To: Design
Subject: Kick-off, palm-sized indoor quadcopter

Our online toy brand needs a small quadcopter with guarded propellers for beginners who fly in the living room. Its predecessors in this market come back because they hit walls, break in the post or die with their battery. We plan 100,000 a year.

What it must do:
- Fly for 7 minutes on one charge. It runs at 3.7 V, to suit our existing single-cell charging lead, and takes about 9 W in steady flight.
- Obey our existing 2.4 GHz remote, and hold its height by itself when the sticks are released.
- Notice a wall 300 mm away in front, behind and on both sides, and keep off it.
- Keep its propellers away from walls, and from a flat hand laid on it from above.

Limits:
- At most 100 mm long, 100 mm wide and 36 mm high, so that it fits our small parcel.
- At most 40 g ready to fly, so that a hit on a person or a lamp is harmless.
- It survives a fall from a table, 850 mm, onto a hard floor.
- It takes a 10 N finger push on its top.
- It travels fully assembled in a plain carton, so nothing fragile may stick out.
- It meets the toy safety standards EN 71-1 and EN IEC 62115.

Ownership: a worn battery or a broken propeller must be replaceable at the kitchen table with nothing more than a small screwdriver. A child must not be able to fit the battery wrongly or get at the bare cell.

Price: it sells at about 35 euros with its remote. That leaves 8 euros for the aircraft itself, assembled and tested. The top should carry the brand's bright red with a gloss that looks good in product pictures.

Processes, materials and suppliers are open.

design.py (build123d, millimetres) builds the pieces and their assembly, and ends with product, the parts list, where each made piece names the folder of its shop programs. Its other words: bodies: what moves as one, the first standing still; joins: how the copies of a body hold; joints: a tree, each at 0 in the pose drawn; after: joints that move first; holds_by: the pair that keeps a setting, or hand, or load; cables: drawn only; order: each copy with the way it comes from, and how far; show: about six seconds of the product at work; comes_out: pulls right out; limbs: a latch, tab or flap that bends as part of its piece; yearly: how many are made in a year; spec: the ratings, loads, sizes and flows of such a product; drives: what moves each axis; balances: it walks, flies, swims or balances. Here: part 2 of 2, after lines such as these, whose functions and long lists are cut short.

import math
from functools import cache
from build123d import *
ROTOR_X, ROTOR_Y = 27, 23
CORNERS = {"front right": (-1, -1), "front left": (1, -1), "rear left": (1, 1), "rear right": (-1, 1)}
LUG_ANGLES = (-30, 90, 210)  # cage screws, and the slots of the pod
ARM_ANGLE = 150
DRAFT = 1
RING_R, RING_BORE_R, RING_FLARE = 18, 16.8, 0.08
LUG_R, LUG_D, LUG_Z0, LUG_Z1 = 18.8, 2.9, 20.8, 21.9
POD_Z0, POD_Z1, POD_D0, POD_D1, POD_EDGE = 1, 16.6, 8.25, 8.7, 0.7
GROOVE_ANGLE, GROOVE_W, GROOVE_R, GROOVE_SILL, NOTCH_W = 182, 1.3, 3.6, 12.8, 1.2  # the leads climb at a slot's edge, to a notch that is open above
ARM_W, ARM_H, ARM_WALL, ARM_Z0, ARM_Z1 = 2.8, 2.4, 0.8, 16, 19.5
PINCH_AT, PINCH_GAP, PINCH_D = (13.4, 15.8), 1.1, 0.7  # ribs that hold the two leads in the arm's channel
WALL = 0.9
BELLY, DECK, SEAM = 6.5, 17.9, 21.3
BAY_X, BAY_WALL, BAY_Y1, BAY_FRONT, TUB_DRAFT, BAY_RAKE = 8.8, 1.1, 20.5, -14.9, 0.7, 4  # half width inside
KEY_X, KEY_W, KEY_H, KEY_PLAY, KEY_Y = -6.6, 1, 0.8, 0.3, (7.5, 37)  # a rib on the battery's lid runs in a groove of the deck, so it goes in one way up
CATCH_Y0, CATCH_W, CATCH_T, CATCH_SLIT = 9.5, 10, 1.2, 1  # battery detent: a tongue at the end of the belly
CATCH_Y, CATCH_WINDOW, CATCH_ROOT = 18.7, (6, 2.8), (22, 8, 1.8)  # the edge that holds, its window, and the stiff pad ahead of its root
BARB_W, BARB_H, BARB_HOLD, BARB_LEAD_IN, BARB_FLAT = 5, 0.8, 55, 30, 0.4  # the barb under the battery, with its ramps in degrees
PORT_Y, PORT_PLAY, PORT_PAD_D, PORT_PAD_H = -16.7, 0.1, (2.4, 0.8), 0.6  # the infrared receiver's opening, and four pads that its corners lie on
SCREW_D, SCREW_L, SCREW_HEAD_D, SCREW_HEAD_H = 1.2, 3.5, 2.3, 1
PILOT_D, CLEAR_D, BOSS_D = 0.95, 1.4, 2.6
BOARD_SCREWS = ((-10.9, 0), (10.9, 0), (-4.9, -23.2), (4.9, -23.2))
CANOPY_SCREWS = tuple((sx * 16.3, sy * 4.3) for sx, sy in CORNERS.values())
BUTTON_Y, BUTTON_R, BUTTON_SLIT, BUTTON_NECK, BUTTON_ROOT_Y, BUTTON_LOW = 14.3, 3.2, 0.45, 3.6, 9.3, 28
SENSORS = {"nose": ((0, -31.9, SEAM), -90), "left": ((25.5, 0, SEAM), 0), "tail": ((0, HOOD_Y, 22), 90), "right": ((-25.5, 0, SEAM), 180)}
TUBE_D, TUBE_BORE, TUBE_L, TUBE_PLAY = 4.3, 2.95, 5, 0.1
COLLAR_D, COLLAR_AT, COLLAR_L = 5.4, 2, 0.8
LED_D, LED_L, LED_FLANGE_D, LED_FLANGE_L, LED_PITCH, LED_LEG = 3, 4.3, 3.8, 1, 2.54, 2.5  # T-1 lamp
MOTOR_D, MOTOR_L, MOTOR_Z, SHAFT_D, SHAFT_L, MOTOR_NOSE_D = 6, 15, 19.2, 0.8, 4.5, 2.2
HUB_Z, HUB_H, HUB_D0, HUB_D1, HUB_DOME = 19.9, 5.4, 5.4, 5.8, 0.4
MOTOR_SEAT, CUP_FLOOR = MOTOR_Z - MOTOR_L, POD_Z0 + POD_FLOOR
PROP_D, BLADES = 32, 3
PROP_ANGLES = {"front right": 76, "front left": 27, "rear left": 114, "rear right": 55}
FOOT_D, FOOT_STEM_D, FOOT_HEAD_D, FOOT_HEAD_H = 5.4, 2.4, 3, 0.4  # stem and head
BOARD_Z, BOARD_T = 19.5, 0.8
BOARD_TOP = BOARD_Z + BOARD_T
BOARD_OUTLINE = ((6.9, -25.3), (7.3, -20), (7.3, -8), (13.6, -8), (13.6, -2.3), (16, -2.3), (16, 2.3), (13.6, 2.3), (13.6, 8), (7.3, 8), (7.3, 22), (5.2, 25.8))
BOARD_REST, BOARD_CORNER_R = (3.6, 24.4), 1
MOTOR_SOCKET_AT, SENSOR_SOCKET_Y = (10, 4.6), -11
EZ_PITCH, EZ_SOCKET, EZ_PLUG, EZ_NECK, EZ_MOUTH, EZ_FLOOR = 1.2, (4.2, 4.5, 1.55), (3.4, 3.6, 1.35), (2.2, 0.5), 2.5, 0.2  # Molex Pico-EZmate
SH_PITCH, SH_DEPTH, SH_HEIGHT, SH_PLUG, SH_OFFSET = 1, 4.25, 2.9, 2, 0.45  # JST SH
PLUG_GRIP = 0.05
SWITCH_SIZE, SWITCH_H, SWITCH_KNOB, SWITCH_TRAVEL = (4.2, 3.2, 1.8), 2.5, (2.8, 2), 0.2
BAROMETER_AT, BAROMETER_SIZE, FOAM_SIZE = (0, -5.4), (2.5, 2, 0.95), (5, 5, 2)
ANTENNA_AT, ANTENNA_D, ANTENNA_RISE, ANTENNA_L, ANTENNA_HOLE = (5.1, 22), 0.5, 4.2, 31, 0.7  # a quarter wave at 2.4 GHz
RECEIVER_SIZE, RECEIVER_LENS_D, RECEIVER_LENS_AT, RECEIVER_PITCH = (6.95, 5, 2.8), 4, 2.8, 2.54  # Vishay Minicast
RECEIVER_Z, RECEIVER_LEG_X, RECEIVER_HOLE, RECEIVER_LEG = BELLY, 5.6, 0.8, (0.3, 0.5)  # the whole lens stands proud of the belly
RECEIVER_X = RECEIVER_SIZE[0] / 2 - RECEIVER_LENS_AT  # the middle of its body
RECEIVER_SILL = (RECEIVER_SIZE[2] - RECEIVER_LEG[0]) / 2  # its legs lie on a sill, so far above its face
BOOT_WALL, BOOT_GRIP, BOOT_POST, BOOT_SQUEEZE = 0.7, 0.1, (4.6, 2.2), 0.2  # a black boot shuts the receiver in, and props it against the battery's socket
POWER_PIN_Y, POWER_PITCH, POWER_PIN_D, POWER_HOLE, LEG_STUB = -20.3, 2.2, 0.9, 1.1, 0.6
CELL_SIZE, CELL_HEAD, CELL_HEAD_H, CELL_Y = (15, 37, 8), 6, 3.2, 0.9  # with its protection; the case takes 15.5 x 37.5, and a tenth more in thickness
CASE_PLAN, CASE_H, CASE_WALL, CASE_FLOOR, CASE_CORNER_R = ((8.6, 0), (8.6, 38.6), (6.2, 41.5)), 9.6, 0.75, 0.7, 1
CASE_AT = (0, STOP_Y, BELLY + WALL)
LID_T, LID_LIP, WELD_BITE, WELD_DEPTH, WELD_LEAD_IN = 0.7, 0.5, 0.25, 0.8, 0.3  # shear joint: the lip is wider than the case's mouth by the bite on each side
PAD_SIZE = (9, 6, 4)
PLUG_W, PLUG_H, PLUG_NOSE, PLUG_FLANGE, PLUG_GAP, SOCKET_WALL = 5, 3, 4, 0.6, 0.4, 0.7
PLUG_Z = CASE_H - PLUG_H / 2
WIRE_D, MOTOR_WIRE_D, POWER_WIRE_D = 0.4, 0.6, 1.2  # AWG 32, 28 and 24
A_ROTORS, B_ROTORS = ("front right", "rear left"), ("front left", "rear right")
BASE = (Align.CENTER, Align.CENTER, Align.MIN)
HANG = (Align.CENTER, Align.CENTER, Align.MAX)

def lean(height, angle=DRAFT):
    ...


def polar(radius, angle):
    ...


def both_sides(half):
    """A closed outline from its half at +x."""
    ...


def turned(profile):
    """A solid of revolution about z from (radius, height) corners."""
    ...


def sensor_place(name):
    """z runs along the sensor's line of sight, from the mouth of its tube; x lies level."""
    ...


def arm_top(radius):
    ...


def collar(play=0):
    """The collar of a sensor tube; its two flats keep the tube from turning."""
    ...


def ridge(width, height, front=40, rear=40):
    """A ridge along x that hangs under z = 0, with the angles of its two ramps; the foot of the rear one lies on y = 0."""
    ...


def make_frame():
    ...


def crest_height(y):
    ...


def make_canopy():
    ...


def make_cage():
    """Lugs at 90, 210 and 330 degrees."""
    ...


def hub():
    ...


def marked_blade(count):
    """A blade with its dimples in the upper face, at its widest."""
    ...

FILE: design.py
def propeller(marks):
    with BuildPart() as solid:
        add(hub())
        with PolarLocations(0, BLADES):
            add(marked_blade(marks))
    return solid.part


@cache
def make_propeller_a():
    """Turns anticlockwise, seen from above."""
    return propeller(1)


@cache
def make_propeller_b():
    with BuildPart() as mirrored:
        add(propeller(2))
        mirror(about=Plane.XZ, mode=Mode.REPLACE)
    return mirrored.part


def make_foot():
    neck = CUP_FLOOR
    return turned([(0, 0), (FOOT_D / 2 - 0.3, 0), (FOOT_D / 2, 0.3), (FOOT_D / 2, POD_Z0), (FOOT_STEM_D / 2, POD_Z0), (FOOT_STEM_D / 2, neck), (FOOT_HEAD_D / 2, neck),
                   (FOOT_HEAD_D / 2, neck + 0.1), (FOOT_STEM_D / 2 - 0.1, neck + FOOT_HEAD_H), (0, neck + FOOT_HEAD_H)])


def make_sensor_tube():
    r, bore = TUBE_D / 2, TUBE_BORE / 2
    with BuildPart() as tube:
        add(turned([(0, 0), (r - 0.03, 0), (r, -COLLAR_AT), (r - 0.04, -TUBE_L), (0, -TUBE_L)]))
        add(collar())
        add(turned([(0, 0), (bore + 0.06, 0), (bore, -COLLAR_AT), (bore, 0.3 - TUBE_L), (bore + 0.15, -TUBE_L), (0, -TUBE_L)]), mode=Mode.SUBTRACT)
    return tube.part


def boot_room():
    """The pocket that grips the receiver, the rebate for the sill and a groove for each leg."""
    length, width, height = RECEIVER_SIZE
    with BuildPart() as room:
        with BuildSketch(Plane.XY.offset(height - WALL)):
            Rectangle(length - BOOT_GRIP, width - BOOT_GRIP)
        extrude(amount=WALL - height, taper=-DRAFT)
        with Locations((length / 2 - 0.2, 0, 0)):
            Box(2, 2 * width, RECEIVER_SILL - WALL, align=(Align.MIN, Align.CENTER, Align.MIN))
            with GridLocations(0, RECEIVER_PITCH, 1, 3):
                Box(2, RECEIVER_LEG[1], RECEIVER_SILL + RECEIVER_LEG[0] - WALL, align=(Align.MIN, Align.CENTER, Align.MIN))
    return room.part


def make_receiver_boot():
    """Its rim stands on the floor of the chin, about the middle of the receiver's body."""
    length, width, height = RECEIVER_SIZE
    roof, top = height - WALL + BOOT_WALL, PLUG_Z - PLUG_H / 2 - SOCKET_WALL + BOOT_SQUEEZE
    with BuildPart() as boot:
        with BuildSketch():
            RectangleRounded(length + 2 * BOOT_WALL, width + 2 * BOOT_WALL, 0.3)
        extrude(amount=roof, taper=DRAFT)
        with Locations((0, 0, roof)):
            Cone(BOOT_POST[0] / 2, BOOT_POST[0] / 2 - lean(top - roof, 2), top - roof, align=BASE)
            Cone(BOOT_POST[1] / 2, BOOT_POST[1] / 2 + lean(top - roof, 2), top - roof, align=BASE, mode=Mode.SUBTRACT)
        add(boot_room(), mode=Mode.SUBTRACT)
    return boot.part


# ---------------------------------------------------------------- board, battery case, foam
def lead_holes():
    """Place and diameter of each plated hole."""
    return [*[((side * POWER_PITCH / 2, POWER_PIN_Y), POWER_HOLE) for side in (-1, 1)],
            *[((RECEIVER_LEG_X, PORT_Y + k * RECEIVER_PITCH), RECEIVER_HOLE) for k in (-1, 0, 1)], (ANTENNA_AT, ANTENNA_HOLE)]


def board_plan():
    with BuildSketch() as plan:
        with BuildLine():
            Polyline(*both_sides(BOARD_OUTLINE), close=True)
        make_face()
        fillet(plan.vertices(), BOARD_CORNER_R)
    return plan.sketch


def make_flight_board():
    with BuildPart() as board:
        with BuildSketch():
            add(board_plan())
            for spot, d in [*lead_holes(), *[(spot, CLEAR_D) for spot in BOARD_SCREWS]]:
                with Locations(spot):
                    Circle(d / 2, mode=Mode.SUBTRACT)
        extrude(amount=BOARD_T)
    return board.part


def case_plan(inset=0):
    with BuildSketch() as plan:
        with BuildLine():
            Polyline(*both_sides(CASE_PLAN), close=True)
        make_face()
        if inset:
            offset(amount=-inset, kind=Kind.INTERSECTION)
        fillet(plan.vertices(), max(CASE_CORNER_R - inset, 0.3))
    return plan.sketch


def case_solid(inset=0, floor=0):
    with BuildPart() as solid:
        with BuildSketch(Plane.XY.offset(CASE_H)):
            add(case_plan(inset))
        extrude(amount=floor - CASE_H, taper=TUB_DRAFT)
    return solid.part


def make_battery_case():
    """The floor is closed: the barb of the detent and the thumb ribs stand under it."""
    with BuildPart() as case:
        add(case_solid())
        chamfer(case.edges().group_by(Axis.Z)[0], 0.3)
        with Locations(*[(0, CASE_PLAN[2][1] - 0.6 - k * 1.6, 0) for k in (0, 1, 2)]):  # behind the end of the belly
            add(ridge(8, 0.35))
        with Locations((0, CATCH_Y - 0.05 - CASE_AT[1], 0)):
            add(ridge(BARB_W, BARB_H, BARB_LEAD_IN, BARB_HOLD))
        add(case_solid(CASE_WALL, CASE_FLOOR), mode=Mode.SUBTRACT)
        with Locations((0, 0, CASE_H)):  # notch for the plug
            Box(PLUG_W + 0.1, 2, PLUG_H, align=HANG, mode=Mode.SUBTRACT)
    return case.part


def make_battery_lid():
    """Drawn as moulded: the weld melts the bite of its lip into the case's wall."""
    with BuildPart() as lip:  # broken at the plug
        with BuildSketch():
            add(case_plan(CASE_WALL - WELD_BITE))
        extrude(amount=-WELD_DEPTH - WELD_LEAD_IN)
        chamfer(lip.edges().group_by(Axis.Z)[0], WELD_LEAD_IN)
        with BuildSketch():
            add(case_plan(CASE_WALL + LID_LIP))
            Rectangle(PLUG_W + 3, 6)
        extrude(amount=-WELD_DEPTH - WELD_LEAD_IN, mode=Mode.SUBTRACT)
    with BuildPart() as lid:
        with BuildSketch():
            add(case_plan())
        extrude(amount=LID_T)
        chamfer(lid.edges().group_by(Axis.Z)[-1], 0.3)
        add(lip.part)
        with Locations((KEY_X, KEY_Y[0], LID_T)):
            Box(KEY_W, KEY_Y[1] - KEY_Y[0], KEY_H, align=(Align.CENTER, Align.MIN, Align.MIN))
    return lid.part


def foam_pad(size):
    with BuildPart() as pad:
        with BuildSketch():
            RectangleRounded(*size[:2], 0.5)
        extrude(amount=size[2])
    return pad.part


def make_cell_pad():
    return foam_pad(PAD_SIZE)


def make_barometer_foam():
    return foam_pad(FOAM_SIZE)


# ---------------------------------------------------------------- bought pieces
def make_motor_can():
    with BuildPart() as can:
        Cylinder(MOTOR_D / 2, MOTOR_L, align=HANG)
        fillet(can.edges().group_by(Axis.Z)[-1], 0.4)
        Cylinder(MOTOR_NOSE_D / 2, 0.5, align=BASE)  # front bush
        with Locations((0, 0, -MOTOR_L)):
            Cylinder(MOTOR_D / 2 - 0.5, 0.4, align=BASE, mode=Mode.SUBTRACT)  # the brush cap lies inside the rim
        with Locations((0, 0, 0.5)):
            Cylinder(SHAFT_D / 2 + 0.03, MOTOR_L - 1.5, align=HANG, mode=Mode.SUBTRACT)
    return can.part


def make_motor_shaft():
    with BuildPart() as shaft:
        with Locations((0, 0, SHAFT_L)):
            Cylinder(SHAFT_D / 2, SHAFT_L + MOTOR_L - 3, align=HANG)
        chamfer(shaft.edges().group_by(Axis.Z)[-1], 0.1)
    return shaft.part


def make_screw():
    with BuildPart() as screw:
        add(turned([(0, -SCREW_L), (0.1, -SCREW_L), (SCREW_D / 2, 0.96 - SCREW_L), (SCREW_D / 2, 0), (SCREW_HEAD_D / 2, 0), (SCREW_HEAD_D / 2, 0.58), (0.75, SCREW_HEAD_H), (0, SCREW_HEAD_H)]))
        with BuildSketch(Plane.XY.offset(SCREW_HEAD_H)):  # cross recess
            Rectangle(1.3, 0.3)
            Rectangle(0.3, 1.3)
        extrude(amount=-0.6, mode=Mode.SUBTRACT)
    return screw.part


def make_emitter():
    """Flange on z = 0, light along +z."""
    with BuildPart() as lamp:
        Cylinder(LED_D / 2, LED_L, align=BASE)
        fillet(lamp.edges().group_by(Axis.Z)[-1], LED_D / 2 - 0.05)
        Cylinder(LED_FLANGE_D / 2, LED_FLANGE_L, align=HANG)
        with Locations((-LED_PITCH / 2, 0, -LED_FLANGE_L), (LED_PITCH / 2, 0, -LED_FLANGE_L)):
            Box(0.5, 0.5, LED_LEG, align=HANG)
    return lamp.part


def make_cell():
    width, length, height = CELL_SIZE
    with BuildPart() as cell:
        with Locations((0, CELL_HEAD, 0)):
            Box(width, length - CELL_HEAD, height, align=(Align.CENTER, Align.MIN, Align.MIN))
        fillet(cell.edges().filter_by(Axis.Y), 1.8)
        fillet(cell.faces().sort_by(Axis.Y)[-1].edges(), 0.7)
    return cell.part


def make_cell_protection():
    with BuildPart() as head:
        with Locations((0, 0, 0.4)):
            Box(CELL_SIZE[0] - 2.5, CELL_HEAD, CELL_HEAD_H, align=(Align.CENTER, Align.MIN, Align.MIN))
        fillet(head.faces().sort_by(Axis.Y)[0].edges(), 0.5)
    return head.part


def plug_nose(play=0):
    """The keyed section of the battery plug: its two lower corners are cut off."""
    with BuildSketch() as section:
        Rectangle(PLUG_W + 2 * play, PLUG_H + 2 * play)
        chamfer(section.vertices().group_by(Axis.Y)[0], 0.7)
    return section.sketch


def make_battery_plug():
    """The outer face of the case's front wall lies on y = 0."""
    with BuildPart() as plug:
        with Locations((0, -PLUG_FLANGE, 0)):
            Box(PLUG_W + 1.6, 2 * PLUG_FLANGE + CASE_WALL + 0.1, PLUG_H, align=(Align.CENTER, Align.MIN, Align.CENTER))
        with Locations(*[(side * (PLUG_W / 2 + 1), (CASE_WALL + 0.1) / 2, 0) for side in (-1, 1)]):  # grooves for the wall
            Box(2, CASE_WALL + 0.1, PLUG_H, mode=Mode.SUBTRACT)
        with BuildSketch(Plane.XZ.offset(PLUG_FLANGE)):
            add(plug_nose())
            with GridLocations(POWER_PITCH, 0, 2, 1):
                Circle(POWER_PIN_D / 2, mode=Mode.SUBTRACT)
        extrude(amount=PLUG_NOSE)
        chamfer(plug.faces().sort_by(Axis.Y)[0].outer_wire().edges(), 0.3)
    return plug.part


def make_battery_socket():
    """Hangs under the board, which lies on z = 0; its legs stand at y = 0 and its mouth looks to +y."""
    mouth, axis = CASE_AT[1] - PLUG_FLANGE - PLUG_GAP - POWER_PIN_Y, CASE_AT[2] + PLUG_Z - BOARD_Z
    with BuildPart() as socket:
        with Locations((0, mouth, 0)):
            Box(PLUG_W + 2 * SOCKET_WALL, mouth + 1, PLUG_H / 2 + SOCKET_WALL - axis, align=(Align.CENTER, Align.MAX, Align.MAX))
        with BuildSketch(Plane((0, mouth, axis), x_dir=(1, 0, 0), z_dir=(0, -1, 0))):
            add(plug_nose(0.1))
        extrude(amount=PLUG_NOSE, mode=Mode.SUBTRACT)
        chamfer(socket.faces().sort_by(Axis.Y)[-1].inner_wires()[0].edges(), 0.3)
        with BuildSketch(Plane((0, mouth - PLUG_NOSE, axis), x_dir=(1, 0, 0), z_dir=(0, 1, 0))):
            with GridLocations(POWER_PITCH, 0, 2, 1):
                Circle(POWER_PIN_D / 2)
        extrude(amount=PLUG_NOSE - 0.6)
        with GridLocations(POWER_PITCH, 0, 2, 1):
            Cylinder(POWER_PIN_D / 2, BOARD_T + LEG_STUB, align=BASE)
    return socket.part


def motor_plug_plan(grip=0):
    """The leads leave through the neck toward -y, and the shoulders beside it take their pull; two cut corners are the key."""
    with BuildSketch() as plan:
        with Locations((0, EZ_NECK[1] + EZ_PLUG[1] / 2 - EZ_MOUTH)):
            Rectangle(EZ_PLUG[0] + grip, EZ_PLUG[1] + grip)
        chamfer(plan.vertices().group_by(Axis.Y)[-1], 0.4)
        with Locations((0, -EZ_MOUTH)):
            Rectangle(*EZ_NECK, align=(Align.CENTER, Align.MIN))
    return plan.sketch


def make_motor_socket():
    """Molex Pico-EZmate, two poles: a tray that takes its plug from above."""
    with BuildPart() as socket:
        with Locations((0, -EZ_MOUTH, 0)):
            Box(*EZ_SOCKET, align=(Align.CENTER, Align.MIN, Align.MIN))
        with BuildSketch(Plane.XY.offset(EZ_FLOOR)):
            add(motor_plug_plan())
        extrude(amount=EZ_SOCKET[2], mode=Mode.SUBTRACT)
        with Locations((0, EZ_SOCKET[1] - EZ_MOUTH, 0)), GridLocations(EZ_PITCH, 0, 2, 1):  # solder tails
            Box(0.3, 0.2, 0.15, align=(Align.CENTER, Align.MIN, Align.MIN))
    return socket.part


def make_motor_plug():
    with BuildPart() as plug:
        with BuildSketch(Plane.XY.offset(EZ_FLOOR)):
            add(motor_plug_plan(PLUG_GRIP))
        extrude(amount=EZ_PLUG[2])
    return plug.part


def make_sensor_socket():
    """JST SH, eight poles, top entry."""
    with BuildPart() as socket:
        with Locations((0, SH_OFFSET, 0)):
            Box(8 * SH_PITCH + 2, SH_HEIGHT, SH_DEPTH, align=BASE)
        with Locations((0, SH_OFFSET, SH_DEPTH)):
            Box(8 * SH_PITCH + 1, 1.9, 3, align=HANG, mode=Mode.SUBTRACT)
        with Locations((0, SH_OFFSET - SH_HEIGHT / 2, 0)), GridLocations(SH_PITCH, 0, 8, 1):  # solder tails
            Box(0.2, 0.8, 0.2, align=(Align.CENTER, Align.MAX, Align.MIN))
    return socket.part


def make_sensor_plug():
    with BuildPart() as plug:
        with Locations((0, SH_OFFSET, SH_DEPTH)):
            Box(8 * SH_PITCH + 1 + PLUG_GRIP, 1.9, 3, align=HANG)
            Box(8 * SH_PITCH + 1.4, SH_HEIGHT - 0.2, SH_PLUG, align=BASE)
    return plug.part


def make_switch_body():
    with BuildPart() as body:
        Box(*SWITCH_SIZE, align=BASE)
        with BuildSketch(Plane.XY.offset(SWITCH_SIZE[2])):
            SlotOverall(SWITCH_KNOB[0] + 0.1, SWITCH_KNOB[1] + 0.1)
        extrude(amount=-0.6 - SWITCH_TRAVEL, mode=Mode.SUBTRACT)
    return body.part


def make_switch_knob():
    with BuildPart() as knob:
        with BuildSketch(Plane.XY.offset(SWITCH_H)):
            SlotOverall(*SWITCH_KNOB)
        extrude(amount=SWITCH_SIZE[2] - 0.6 - SWITCH_H)
        chamfer(knob.edges().group_by(Axis.Z)[-1], 0.1)
    return knob.part


def make_barometer():
    with BuildPart() as chip:
        Box(*BAROMETER_SIZE, align=BASE)
        with Locations((0.7, 0.5, BAROMETER_SIZE[2])):
            Cylinder(0.15, 0.2, align=HANG, mode=Mode.SUBTRACT)  # vent
    return chip.part


def make_receiver():
    """Looks down; its three legs are bent up to the board."""
    root, top = RECEIVER_SIZE[0] - RECEIVER_LENS_AT - 0.2, BOARD_TOP + LEG_STUB - RECEIVER_Z
    thick, wide = RECEIVER_LEG
    with BuildPart() as receiver:
        with Locations((RECEIVER_X, 0, 0)):
            Box(*RECEIVER_SIZE, align=BASE)
        Sphere(RECEIVER_LENS_D / 2)
        for k in (-1, 0, 1):
            with BuildSketch(Plane.XZ.offset(k * RECEIVER_PITCH)):
                with BuildLine():
                    Polyline((root, RECEIVER_SILL), (RECEIVER_LEG_X + thick / 2, RECEIVER_SILL), (RECEIVER_LEG_X + thick / 2, top), (RECEIVER_LEG_X - thick / 2, top),
                             (RECEIVER_LEG_X - thick / 2, RECEIVER_SILL + thick), (root, RECEIVER_SILL + thick), close=True)
                make_face()
            extrude(amount=wide / 2, both=True)
    return receiver.part


def make_antenna():
    """Stands in its hole in the board, whose top lies on z = 0, and runs forward under the spine."""
    with BuildPart() as antenna:
        with BuildLine(Plane.YZ) as path:
            FilletPolyline((0, -BOARD_T - 0.3), (0, ANTENNA_RISE), (ANTENNA_RISE - ANTENNA_L, ANTENNA_RISE), radius=2)
        with BuildSketch(Plane.XY.offset(-BOARD_T - 0.3)):
            Circle(ANTENNA_D / 2)
        sweep(path=path.line)
    return antenna.part


# ---------------------------------------------------------------- places
def on_rotor(name, height, angle=0):
    sx, sy = CORNERS[name]
    return Location((sx * ROTOR_X, sy * ROTOR_Y, height), (0, 0, angle))


def motor_socket_place(name):
    sx, sy = CORNERS[name]
    return Location((sx * MOTOR_SOCKET_AT[0], sy * MOTOR_SOCKET_AT[1], BOARD_TOP), (0, 0, 90 + 90 * sy))


CAGE_SCREWS = [(sx * (ROTOR_X + polar(LUG_R, a)[0]), sy * (ROTOR_Y - polar(LUG_R, a)[1])) for sx, sy in CORNERS.values() for a in LUG_ANGLES]
BATTERY = Location(CASE_AT)

if __name__ == "__main__":
    cage, foot, can, shaft, screw = make_cage(), make_foot(), make_motor_can(), make_motor_shaft(), make_screw()
    tube, emitter, motor_socket, motor_plug = make_sensor_tube(), make_emitter(), make_motor_socket(), make_motor_plug()
    assembly = Compound(children=[
        Location() * make_frame(),  # Frame-1
        Location() * make_canopy(),  # Canopy-1
        *[on_rotor(name, 0, 90 + 90 * sy) * cage for name, (sx, sy) in CORNERS.items()],  # Cage
        *[on_rotor(name, HUB_Z, PROP_ANGLES[name]) * make_propeller_a() for name in A_ROTORS],  # Propeller A
        *[on_rotor(name, HUB_Z, PROP_ANGLES[name]) * make_propeller_b() for name in B_ROTORS],  # Propeller B
        *[on_rotor(name, 0) * foot for name in CORNERS],  # Foot
        *[on_rotor(name, MOTOR_Z) * can for name in CORNERS],  # Motor can
        *[on_rotor(name, MOTOR_Z) * shaft for name in CORNERS],  # Motor shaft
        *[sensor_place(name) * tube for name in SENSORS],  # Sensor tube
        *[sensor_place(name) * Pos(0, 0, -TUBE_L) * emitter for name in SENSORS],  # Infrared emitter
        Location((0, 0, BOARD_Z)) * make_flight_board(),  # Flight board-1
        *[motor_socket_place(name) * motor_socket for name in CORNERS],  # Motor socket
        *[motor_socket_place(name) * motor_plug for name in CORNERS],  # Motor plug
        Location((0, SENSOR_SOCKET_Y, BOARD_TOP)) * make_sensor_socket(),  # Sensor socket-1
        Location((0, SENSOR_SOCKET_Y, BOARD_TOP)) * make_sensor_plug(),  # Sensor plug-1
        Location((0, BUTTON_Y, BOARD_TOP)) * make_switch_body(),  # Power switch body-1
        Location((0, BUTTON_Y, BOARD_TOP)) * make_switch_knob(),  # Power switch knob-1
        Location((*BAROMETER_AT, BOARD_TOP)) * make_barometer(),  # Barometer-1
        Location((*BAROMETER_AT, BOARD_TOP + BAROMETER_SIZE[2])) * make_barometer_foam(),  # Barometer foam-1
        Location((*ANTENNA_AT, BOARD_TOP)) * make_antenna(),  # Antenna-1
        Location((0, PORT_Y, RECEIVER_Z)) * make_receiver(),  # Infrared receiver-1
        Location((RECEIVER_X, PORT_Y, BELLY + WALL)) * make_receiver_boot(),  # Receiver boot-1
        Location((0, POWER_PIN_Y, BOARD_Z)) * make_battery_socket(),  # Battery socket-1
        BATTERY * make_battery_case(),  # Battery case-1
        BATTERY * Pos(0, 0, CASE_H) * make_battery_lid(),  # Battery lid-1
        BATTERY * Pos(0, CELL_Y, CASE_FLOOR) * make_cell(),  # Battery cell-1
        BATTERY * Pos(0, CELL_Y, CASE_FLOOR) * make_cell_protection(),  # Cell protection-1
        BATTERY * Location((0, CASE_PLAN[2][1] - CASE_WALL - 0.1, CASE_FLOOR + CELL_SIZE[2] / 2), (90, 0, 0)) * make_cell_pad(),  # Cell pad-1
        BATTERY * Pos(0, 0, PLUG_Z) * make_battery_plug(),  # Battery plug-1
        *[Location((x, y, BOARD_TOP)) * screw for x, y in BOARD_SCREWS],  # Screw
        *[Location((x, y, DECK), (180, 0, 0)) * screw for x, y in CANOPY_SCREWS],  # Screw
        *[Location((x, y, LUG_Z0), (180, 0, 0)) * screw for x, y in CAGE_SCREWS],  # Screw
    ])


# ---------------------------------------------------------------- wiring
def wire(finish, points, d=WIRE_D, body="frame"):
    return {"d": d, "finish": finish, "through": [[body, [round(v, 2) for v in spot], [round(v, 2) for v in way]] for spot, way in points]}

def motor_lead(name, side, finish):
    """Out of the brush cap, up the groove, out of the pod's notch, under the arm into its channel, through the window and into the plug."""
    sx, sy = CORNERS[name]
    way = lambda angle, out, across, up: Vector(sx * (polar(out, angle)[0] + polar(across, angle + 90)[0]), -sy * (polar(out, angle)[1] + polar(across, angle + 90)[1]), up)
    spot = lambda angle, out, across, up: Vector(sx * ROTOR_X, sy * ROTOR_Y) + way(angle, out, across + side * MOTOR_WIRE_D / 2, up)
    turn, groove, cap, climb = 3 * MOTOR_WIRE_D, (MOTOR_D + MOTOR_WIRE_D) / 2, MOTOR_SEAT, arm_top(1) - arm_top(0)
    level, under = GROOVE_SILL + turn - 0.5, ARM_WALL + MOTOR_WIRE_D / 2 + 0.1
    pod = [((groove - 2 * turn, 0, cap + 0.4), (0, 0, -1)), ((groove - turn, 0, cap + 0.3 - turn), (1, 0, 0)), ((groove, 0, cap + 0.3), (0, 0, 1)),
           ((groove, 0, level - turn), (0, 0, 1)), ((groove + turn, 0, level), (1, 0, 0))]
    arm = [((7.4, 2.1, level), (1, -1, 0)), ((10.3, 0, level + 0.9), (1, 0, 0.9)), ((PINCH_AT[0] + 0.6, 0, arm_top(PINCH_AT[0] + 0.6) - under), (1, 0, climb)),
           ((RING_R, 0, arm_top(RING_R) - under), (1, 0, climb))]
    x = sx * (MOTOR_SOCKET_AT[0] - side * EZ_PITCH / 2)
    slack, entry = (x - sx * 0.6, sy * 11, BOARD_TOP + 1.2), (x, sy * (MOTOR_SOCKET_AT[1] + EZ_MOUTH), BOARD_TOP + EZ_FLOOR + EZ_PLUG[2] / 2)
    return wire(finish, [*[(spot(angle, *at), way(angle, *to)) for angle, run in ((GROOVE_ANGLE, pod), (ARM_ANGLE, arm)) for at, to in run],
                         (slack, (sx * 0.1, -sy, 0.4)), (entry, (0, -sy, 0))], MOTOR_WIRE_D)


def emitter_lead(name, pin, leg, finish):
    """From its pole of the sensor plug, under the spine, to a leg of its emitter."""
    x, y, z = (pin - 4.5) * SH_PITCH, SENSOR_SOCKET_Y + SH_OFFSET, BOARD_TOP + SH_DEPTH + SH_PLUG
    end = (sensor_place(name) * Pos(leg * LED_PITCH / 2, 0, -TUBE_L - LED_FLANGE_L - LED_LEG)).position
    side = math.copysign(1, x)
    between = {"nose": [((x, y - 2, z + 1.8), (0, -1, 0)), ((x, y - 7, z - 1.6), (0, -1, -1))],
               "tail": [((x, y + 2.2, z + 2), (0, 1, 0)), ((x + 1.6, BUTTON_Y, z - 0.2), (0, 1, -0.25))]}.get(
        name, [((x + side * 0.8, y + 2, z + 1.8), (side * 0.5, 1, 0)), ((x + side * 4.6, y + 7.5 - leg * side * 0.4, z - 1.9), (side, 0.9, -0.6))])
    return wire(finish, [((x, y, z), (0, 0, 1)), *between, (end, (*polar(1, SENSORS[name][1]), 0))])


def cell_lead(side, finish):
    x, front, floor = side * POWER_PITCH / 2, CASE_AT[1], CASE_AT[2]
    return wire(finish, [((x, front + CELL_Y + CELL_HEAD - 1.4, floor + CASE_FLOOR + 0.4 + CELL_HEAD_H), (0, 0, 1)),
                         ((x, front + CASE_WALL + PLUG_FLANGE + 0.1, floor + PLUG_Z), (0, -1, 0))], POWER_WIRE_D, "battery")


def copies(piece, first, last):
    return [f"{piece}-{k}" for k in range(first, last + 1)]


UP, DOWN = [0, 0, 1], [0, 0, -1]
PROPELLERS = {"front right": "Propeller A-1", "front left": "Propeller B-1", "rear left": "Propeller A-2", "rear right": "Propeller B-2"}
ROTORS = list(enumerate(CORNERS, 1))
MOTOR = ("coreless motor 6 x 15, shaft 0.8, 3.7 V, 60000 rpm unloaded, 1.2 ohm; half of them anticlockwise seen on the shaft (white lead plus, black minus), "
         "half clockwise (red plus, blue minus)")
CELL = "lithium polymer pouch cell 801535, 3.7 V, 0.3 Ah, 25 C, 37 long with protection board and thermistor"
SWITCH = "tactile switch 4.2 x 3.2 x 2.5, surface mount, 1.6 N"
CATCH_TURN = round(math.degrees((BARB_H + 0.05) / (CATCH_Y - CATCH_Y0)), 1)
PACK = ["Battery case-1", "Battery lid-1", "Battery cell-1", "Cell protection-1", "Cell pad-1", "Battery plug-1"]


def spin(turns):
    return {f"rotor {name}": 360 * turns for name in CORNERS}


product = {
    "name": "Mini indoor toy quadcopter drone with propeller guards",
    "yearly": 100000,
    "pieces": {
        "Frame": {"folder": "frame", "material": "PP", "finish": "#1d1f23 plastic"},
        "Canopy": {"folder": "canopy", "material": "ABS", "finish": "#c81e2d paint"},
        "Cage": {"folder": "cage", "material": "PP", "finish": "#1d1f23 plastic"},
        "Propeller A": {"folder": "propeller_a", "material": "PA6", "finish": "#26282c plastic"},
        "Propeller B": {"folder": "propeller_b", "material": "PA6", "finish": "#26282c plastic"},
        "Foot": {"folder": "foot", "material": "TPE", "finish": "black rubber"},
        "Sensor tube": {"folder": "sensor_tube", "material": "PA6", "finish": "#1d1f23 plastic"},
        "Receiver boot": {"folder": "receiver_boot", "material": "TPE", "finish": "black rubber"},
        "Flight board": {"folder": "flight_board", "material": "FR4", "finish": "green"},
        "Barometer foam": {"folder": "barometer_foam", "material": "foam", "finish": "black foam"},
        "Battery case": {"folder": "battery_case", "material": "PP", "finish": "#1d1f23 plastic"},
        "Battery lid": {"folder": "battery_lid", "material": "PP", "finish": "#1d1f23 plastic"},
        "Cell pad": {"folder": "cell_pad", "material": "foam", "finish": "black foam"},
        "Motor can": {"bought": MOTOR, "material": "steel, nickel plated", "finish": "nickel", "grams": 1.7},
        "Motor shaft": {"bought": MOTOR, "material": "stainless steel", "finish": "steel", "grams": 0.09},
        "Infrared emitter": {"bought": "infrared emitter diode T-1 3 mm, 940 nm, 1.3 V, 50 mA", "material": "epoxy", "finish": "#14141c plastic", "grams": 0.08},
        "Infrared receiver": {"bought": "infrared receiver module TSOP38238, 38 kHz, 2.5 to 5.5 V, legs formed", "material": "epoxy", "finish": "black plastic", "grams": 0.25},
        "Barometer": {"bought": "pressure sensor BMP280", "material": "steel lid on laminate", "finish": "steel", "grams": 0.01},
        "Antenna": {"bought": "antenna wire 2.4 GHz, 31 mm, formed", "material": "copper wire in pvc", "finish": "grey pvc", "grams": 0.03},
        "Power switch body": {"bought": SWITCH, "material": "pa6", "finish": "steel", "grams": 0.05},
        "Power switch knob": {"bought": SWITCH, "material": "pom", "finish": "black plastic", "grams": 0.01},
        "Motor socket": {"bought": "socket Molex Pico-EZmate 78171-0002, 2 poles, 3 A", "material": "lcp", "finish": "black plastic", "grams": 0.03},
        "Motor plug": {"bought": "plug Molex Pico-EZmate 78172-0002, 2 poles, 3 A, crimped to the motor's AWG 28 leads", "material": "lcp", "finish": "white plastic", "grams": 0.03},
        "Sensor socket": {"bought": "socket JST SH BM08B-SRSS-TB, 8 poles, 1 A", "material": "pa6", "finish": "ivory plastic", "grams": 0.13},
        "Sensor plug": {"bought": "plug JST SH SHR-08V, 8 poles, 1 A", "material": "pbt", "finish": "white plastic", "grams": 0.1},
        "Battery socket": {"bought": "battery socket, 2 round pins, keyed, right angle, 9 A", "material": "pa6", "finish": "white plastic", "grams": 0.25},
        "Battery plug": {"bought": "battery plug, 2 sprung sleeves, keyed, 9 A", "material": "pa6", "finish": "white plastic", "grams": 0.2},
        "Battery cell": {"bought": CELL, "material": "foil pouch, lithium polymer", "finish": "silver foil", "grams": 7.8},
        "Cell protection": {"bought": CELL, "material": "circuit board under polyimide tape", "finish": "yellow tape", "grams": 0.4},
        "Screw": {"bought": "TAPPING 1.2x3.5", "finish": "nickel"},
    },
    "bodies": {
        "frame": ["Frame-1"],
        **{f"{name} rotor": [PROPELLERS[name], f"Motor shaft-{k}"] for k, name in ROTORS},
        "switch knob": ["Power switch knob-1"],
        "battery": PACK,
    },
    "joins": [
        *[[f"Motor can-{k}", "Frame-1", "press"] for k, _ in ROTORS],  # the ribs are drawn uncrushed: 0.25 tight at the seat, 0.03 at the mouth
        *[[PROPELLERS[name], f"Motor shaft-{k}", "press"] for k, name in ROTORS],
        *[[foot, "Frame-1", "snap"] for foot in copies("Foot", 1, 4)],
        *[[f"Infrared emitter-{k}", f"Sensor tube-{k}", "press"] for k in range(1, 5)],
        # The plugs hold by the friction of their contacts and housings, and come out by hand
        *[[f"Motor plug-{k}", f"Motor socket-{k}", "press"] for k, _ in ROTORS],
        ["Sensor plug-1", "Sensor socket-1", "press"],
        ["Receiver boot-1", "Infrared receiver-1", "press"],
        *[[part, "Flight board-1", "solder"] for part in (*copies("Motor socket", 1, 4), "Sensor socket-1", "Power switch body-1", "Barometer-1", "Antenna-1", "Infrared receiver-1", "Battery socket-1")],
        ["Barometer foam-1", "Barometer-1", "glue"],  # two dots at the lid's edge, clear of its vent
        ["Cell pad-1", "Battery cell-1", "glue"],
        ["Battery lid-1", "Battery case-1", "weld"],  # ultrasonic shear joint
    ],
    "joints": [
        *[{"name": f"rotor {name}", "type": "hinge", "on": "frame", "moves": f"{name} rotor", "at": list(on_rotor(name, MOTOR_Z).position), "axis": UP if name in A_ROTORS else DOWN} for name in CORNERS],
        # The finger bends the canopy's round tongue; its plunger takes up the play and then moves this knob
        {"name": "power switch", "type": "slide", "on": "frame", "moves": "switch knob", "at": [0, BUTTON_Y, BOARD_TOP + SWITCH_H], "axis": DOWN, "range": [0, SWITCH_TRAVEL]},
        # Nobody presses the detent first: the barb's ramps push it aside, with about 2 N on the way in and 6 N on the way out
        {"name": "battery", "type": "slide", "on": "frame", "moves": "battery", "at": list(CASE_AT), "axis": [0, 1, 0], "range": [0, 52], "comes_out": True,
         "after": {"battery detent": CATCH_TURN}, "holds_by": ["Battery case-1", "Frame-1"]},
    ],
    "limbs": [
        {"name": "battery detent", "of": "Frame-1", "box": [[-CATCH_W / 2 - 0.3, CATCH_Y0, BELLY + WALL - CATCH_T - 0.1], [CATCH_W / 2 + 0.3, BAY_Y1 + 0.3, BELLY + WALL + 0.1]],
         "at": [0, CATCH_Y0, BELLY + WALL - CATCH_T / 2], "axis": [-1, 0, 0], "range": [0, CATCH_TURN]},
    ],
    # Direct drive, 0.59 mN m an ampere. Hover: 29400 rpm, 0.32 mN m, 0.6 A. Full throttle: 38500 rpm, 1 A, thrust 1.7 times the weight. Stalled: 2.8 A.
    "drives": [{"joint": f"rotor {name}", "by": [f"Motor can-{k}", f"Motor shaft-{k}"], "rated": 0.0005, "peak": 0.0016, "speed": 230000} for k, name in ROTORS],
    "balances": True,
    # VBAT, 3.7 V, 4.1 A at full throttle and 6 A at most: cell (7.5 A), its protection, AWG 24 leads, battery plug (9 A), J1. It feeds motors, emitters, lamps and the regulator.
    # +3V0, 30 mA: regulator U5. It feeds controller U1, radio U2, inertial sensor U3, barometer U4 and receiver U6.
    # Motors, 1 A each and 2.8 A stalled on a full cell: low-side MOSFETs with flyback diodes, J2 to J5 (3 A), two AWG 28 leads each through pod and arm.
    # J2 to J5 have one pin-out: VBAT on pin 1 (the white or red lead), the MOSFET's drain on pin 2 (black or blue).
    # Each motor has a 50 milliohm shunt that U1 reads: it holds the mean current under 1.5 A, and stops all four if one stays there for 0.2 s.
    # Infrared emitters, 38 mA, one at a time: a transistor each, J6, two leads each under the canopy.
    # Status lamps, 7 mA each, on one transistor: one under the slit of the power button, and one that shines down through each wing.
    # SW1 enables U5, and U1 holds it on until the next press or a low cell. Off, the aircraft takes about 4 microamperes.
    # The stop is a button on the remote: U1 then drops the gates, which resistors hold low.
    "cables": [
        *[motor_lead(name, side, f"{colour} pvc") for name in CORNERS for side, colour in zip((-1, 1), ("white", "black") if name in A_ROTORS else ("blue", "red"))],
        *[emitter_lead(name, 2 * k + 1 + pole, leg, f"{colour} pvc") for k, (name, first) in enumerate((("right", -1), ("nose", -1), ("tail", 1), ("left", 1)))
          for pole, leg, colour in ((0, first, "black"), (1, -first, "yellow"))],
        cell_lead(1, "red silicone"),
        cell_lead(-1, "black silicone"),
    ],
    # The board drives one way only: the anticlockwise motors (white and black leads) go front right and rear left, the clockwise ones (red and blue) front left and rear right.
    # Each motor comes with its plug on. Its leads drop into the pod's notch as it is pressed in and are tucked under the arm, and the plug goes through
    # the window below the arm's root before the board is fitted; the order shows the plug only as it is pressed into its socket
    # The emitters come with their leads soldered on and the sensor plug crimped to them, as one harness
    "order": [
        {"put": ["Frame-1"]},
        {"put": copies("Foot", 1, 4), "from": DOWN, "travel": 5},
        *[{"put": [f"Motor can-{k}", f"Motor shaft-{k}"], "from": UP, "travel": 22} for k, _ in ROTORS],
        {"group": "board", "steps": [
            {"put": ["Flight board-1"]},
            {"put": [*copies("Motor socket", 1, 4), "Sensor socket-1", "Barometer-1"], "from": UP, "travel": 5},
            {"put": ["Power switch body-1", "Power switch knob-1"], "from": UP, "travel": 5},
            {"put": ["Battery socket-1"], "from": DOWN, "travel": 5},
            {"group": "receiver", "steps": [{"put": ["Infrared receiver-1"]}, {"put": ["Receiver boot-1"], "from": UP, "travel": 14}]},
            {"put": ["@receiver"], "from": DOWN, "travel": 10},
            {"put": ["Antenna-1", "Barometer foam-1"], "from": UP, "travel": 8},
        ]},
        {"put": ["@board"], "from": UP, "travel": 22},
        {"put": copies("Screw", 1, 4), "from": UP, "travel": 10},
        {"put": [*copies("Motor plug", 1, 4), "Sensor plug-1"], "from": UP, "travel": 6},
        *[step for k, (name, (_, heading)) in enumerate(SENSORS.items(), 1) for step in (
            {"group": f"{name} sensor", "steps": [{"put": [f"Sensor tube-{k}"]}, {"put": [f"Infrared emitter-{k}"], "from": [round(v) for v in polar(-1, heading)] + [0], "travel": 6}]},
            {"put": [f"@{name} sensor"], "from": UP, "travel": 10})],
        {"put": ["Canopy-1"], "from": UP, "travel": 15},
        {"put": copies("Screw", 5, 8), "from": DOWN, "travel": 20},
        {"put": list(PROPELLERS.values()), "from": UP, "travel": 10},
        {"put": copies("Cage", 1, 4), "from": UP, "travel": 12},
        {"put": copies("Screw", 9, 20), "from": DOWN, "travel": 22},
        {"group": "battery pack", "steps": [
            {"put": ["Battery case-1"]},
            {"put": ["Battery cell-1", "Cell protection-1"], "from": UP, "travel": 12},
            {"put": ["Battery plug-1", "Cell pad-1"], "from": UP, "travel": 6},
            {"put": ["Battery lid-1"], "from": UP, "travel": 5},
        ]},
        {"put": ["@battery pack"], "from": [0, 1, 0], "travel": 52},
    ],
    "show": [
        {"move": spin(1), "seconds": 1.5},
        {"move": spin(11), "seconds": 3.5, "steady": True},
        {"move": spin(12), "seconds": 1},
    ],
    "spec": {"size": [90, 82, 32], "grams": 34.5, "volts": 3.7, "watts": 9, "run_hours": 0.117, "use": "toy", "drop_mm": 850, "rpm": 38500,
             "loads": [{"on": "Canopy-1", "newtons": 10, "way": DOWN, "at": [0, BUTTON_ROOT_Y - 2, round(crest_height(BUTTON_ROOT_Y - 2), 1)]}]},
}
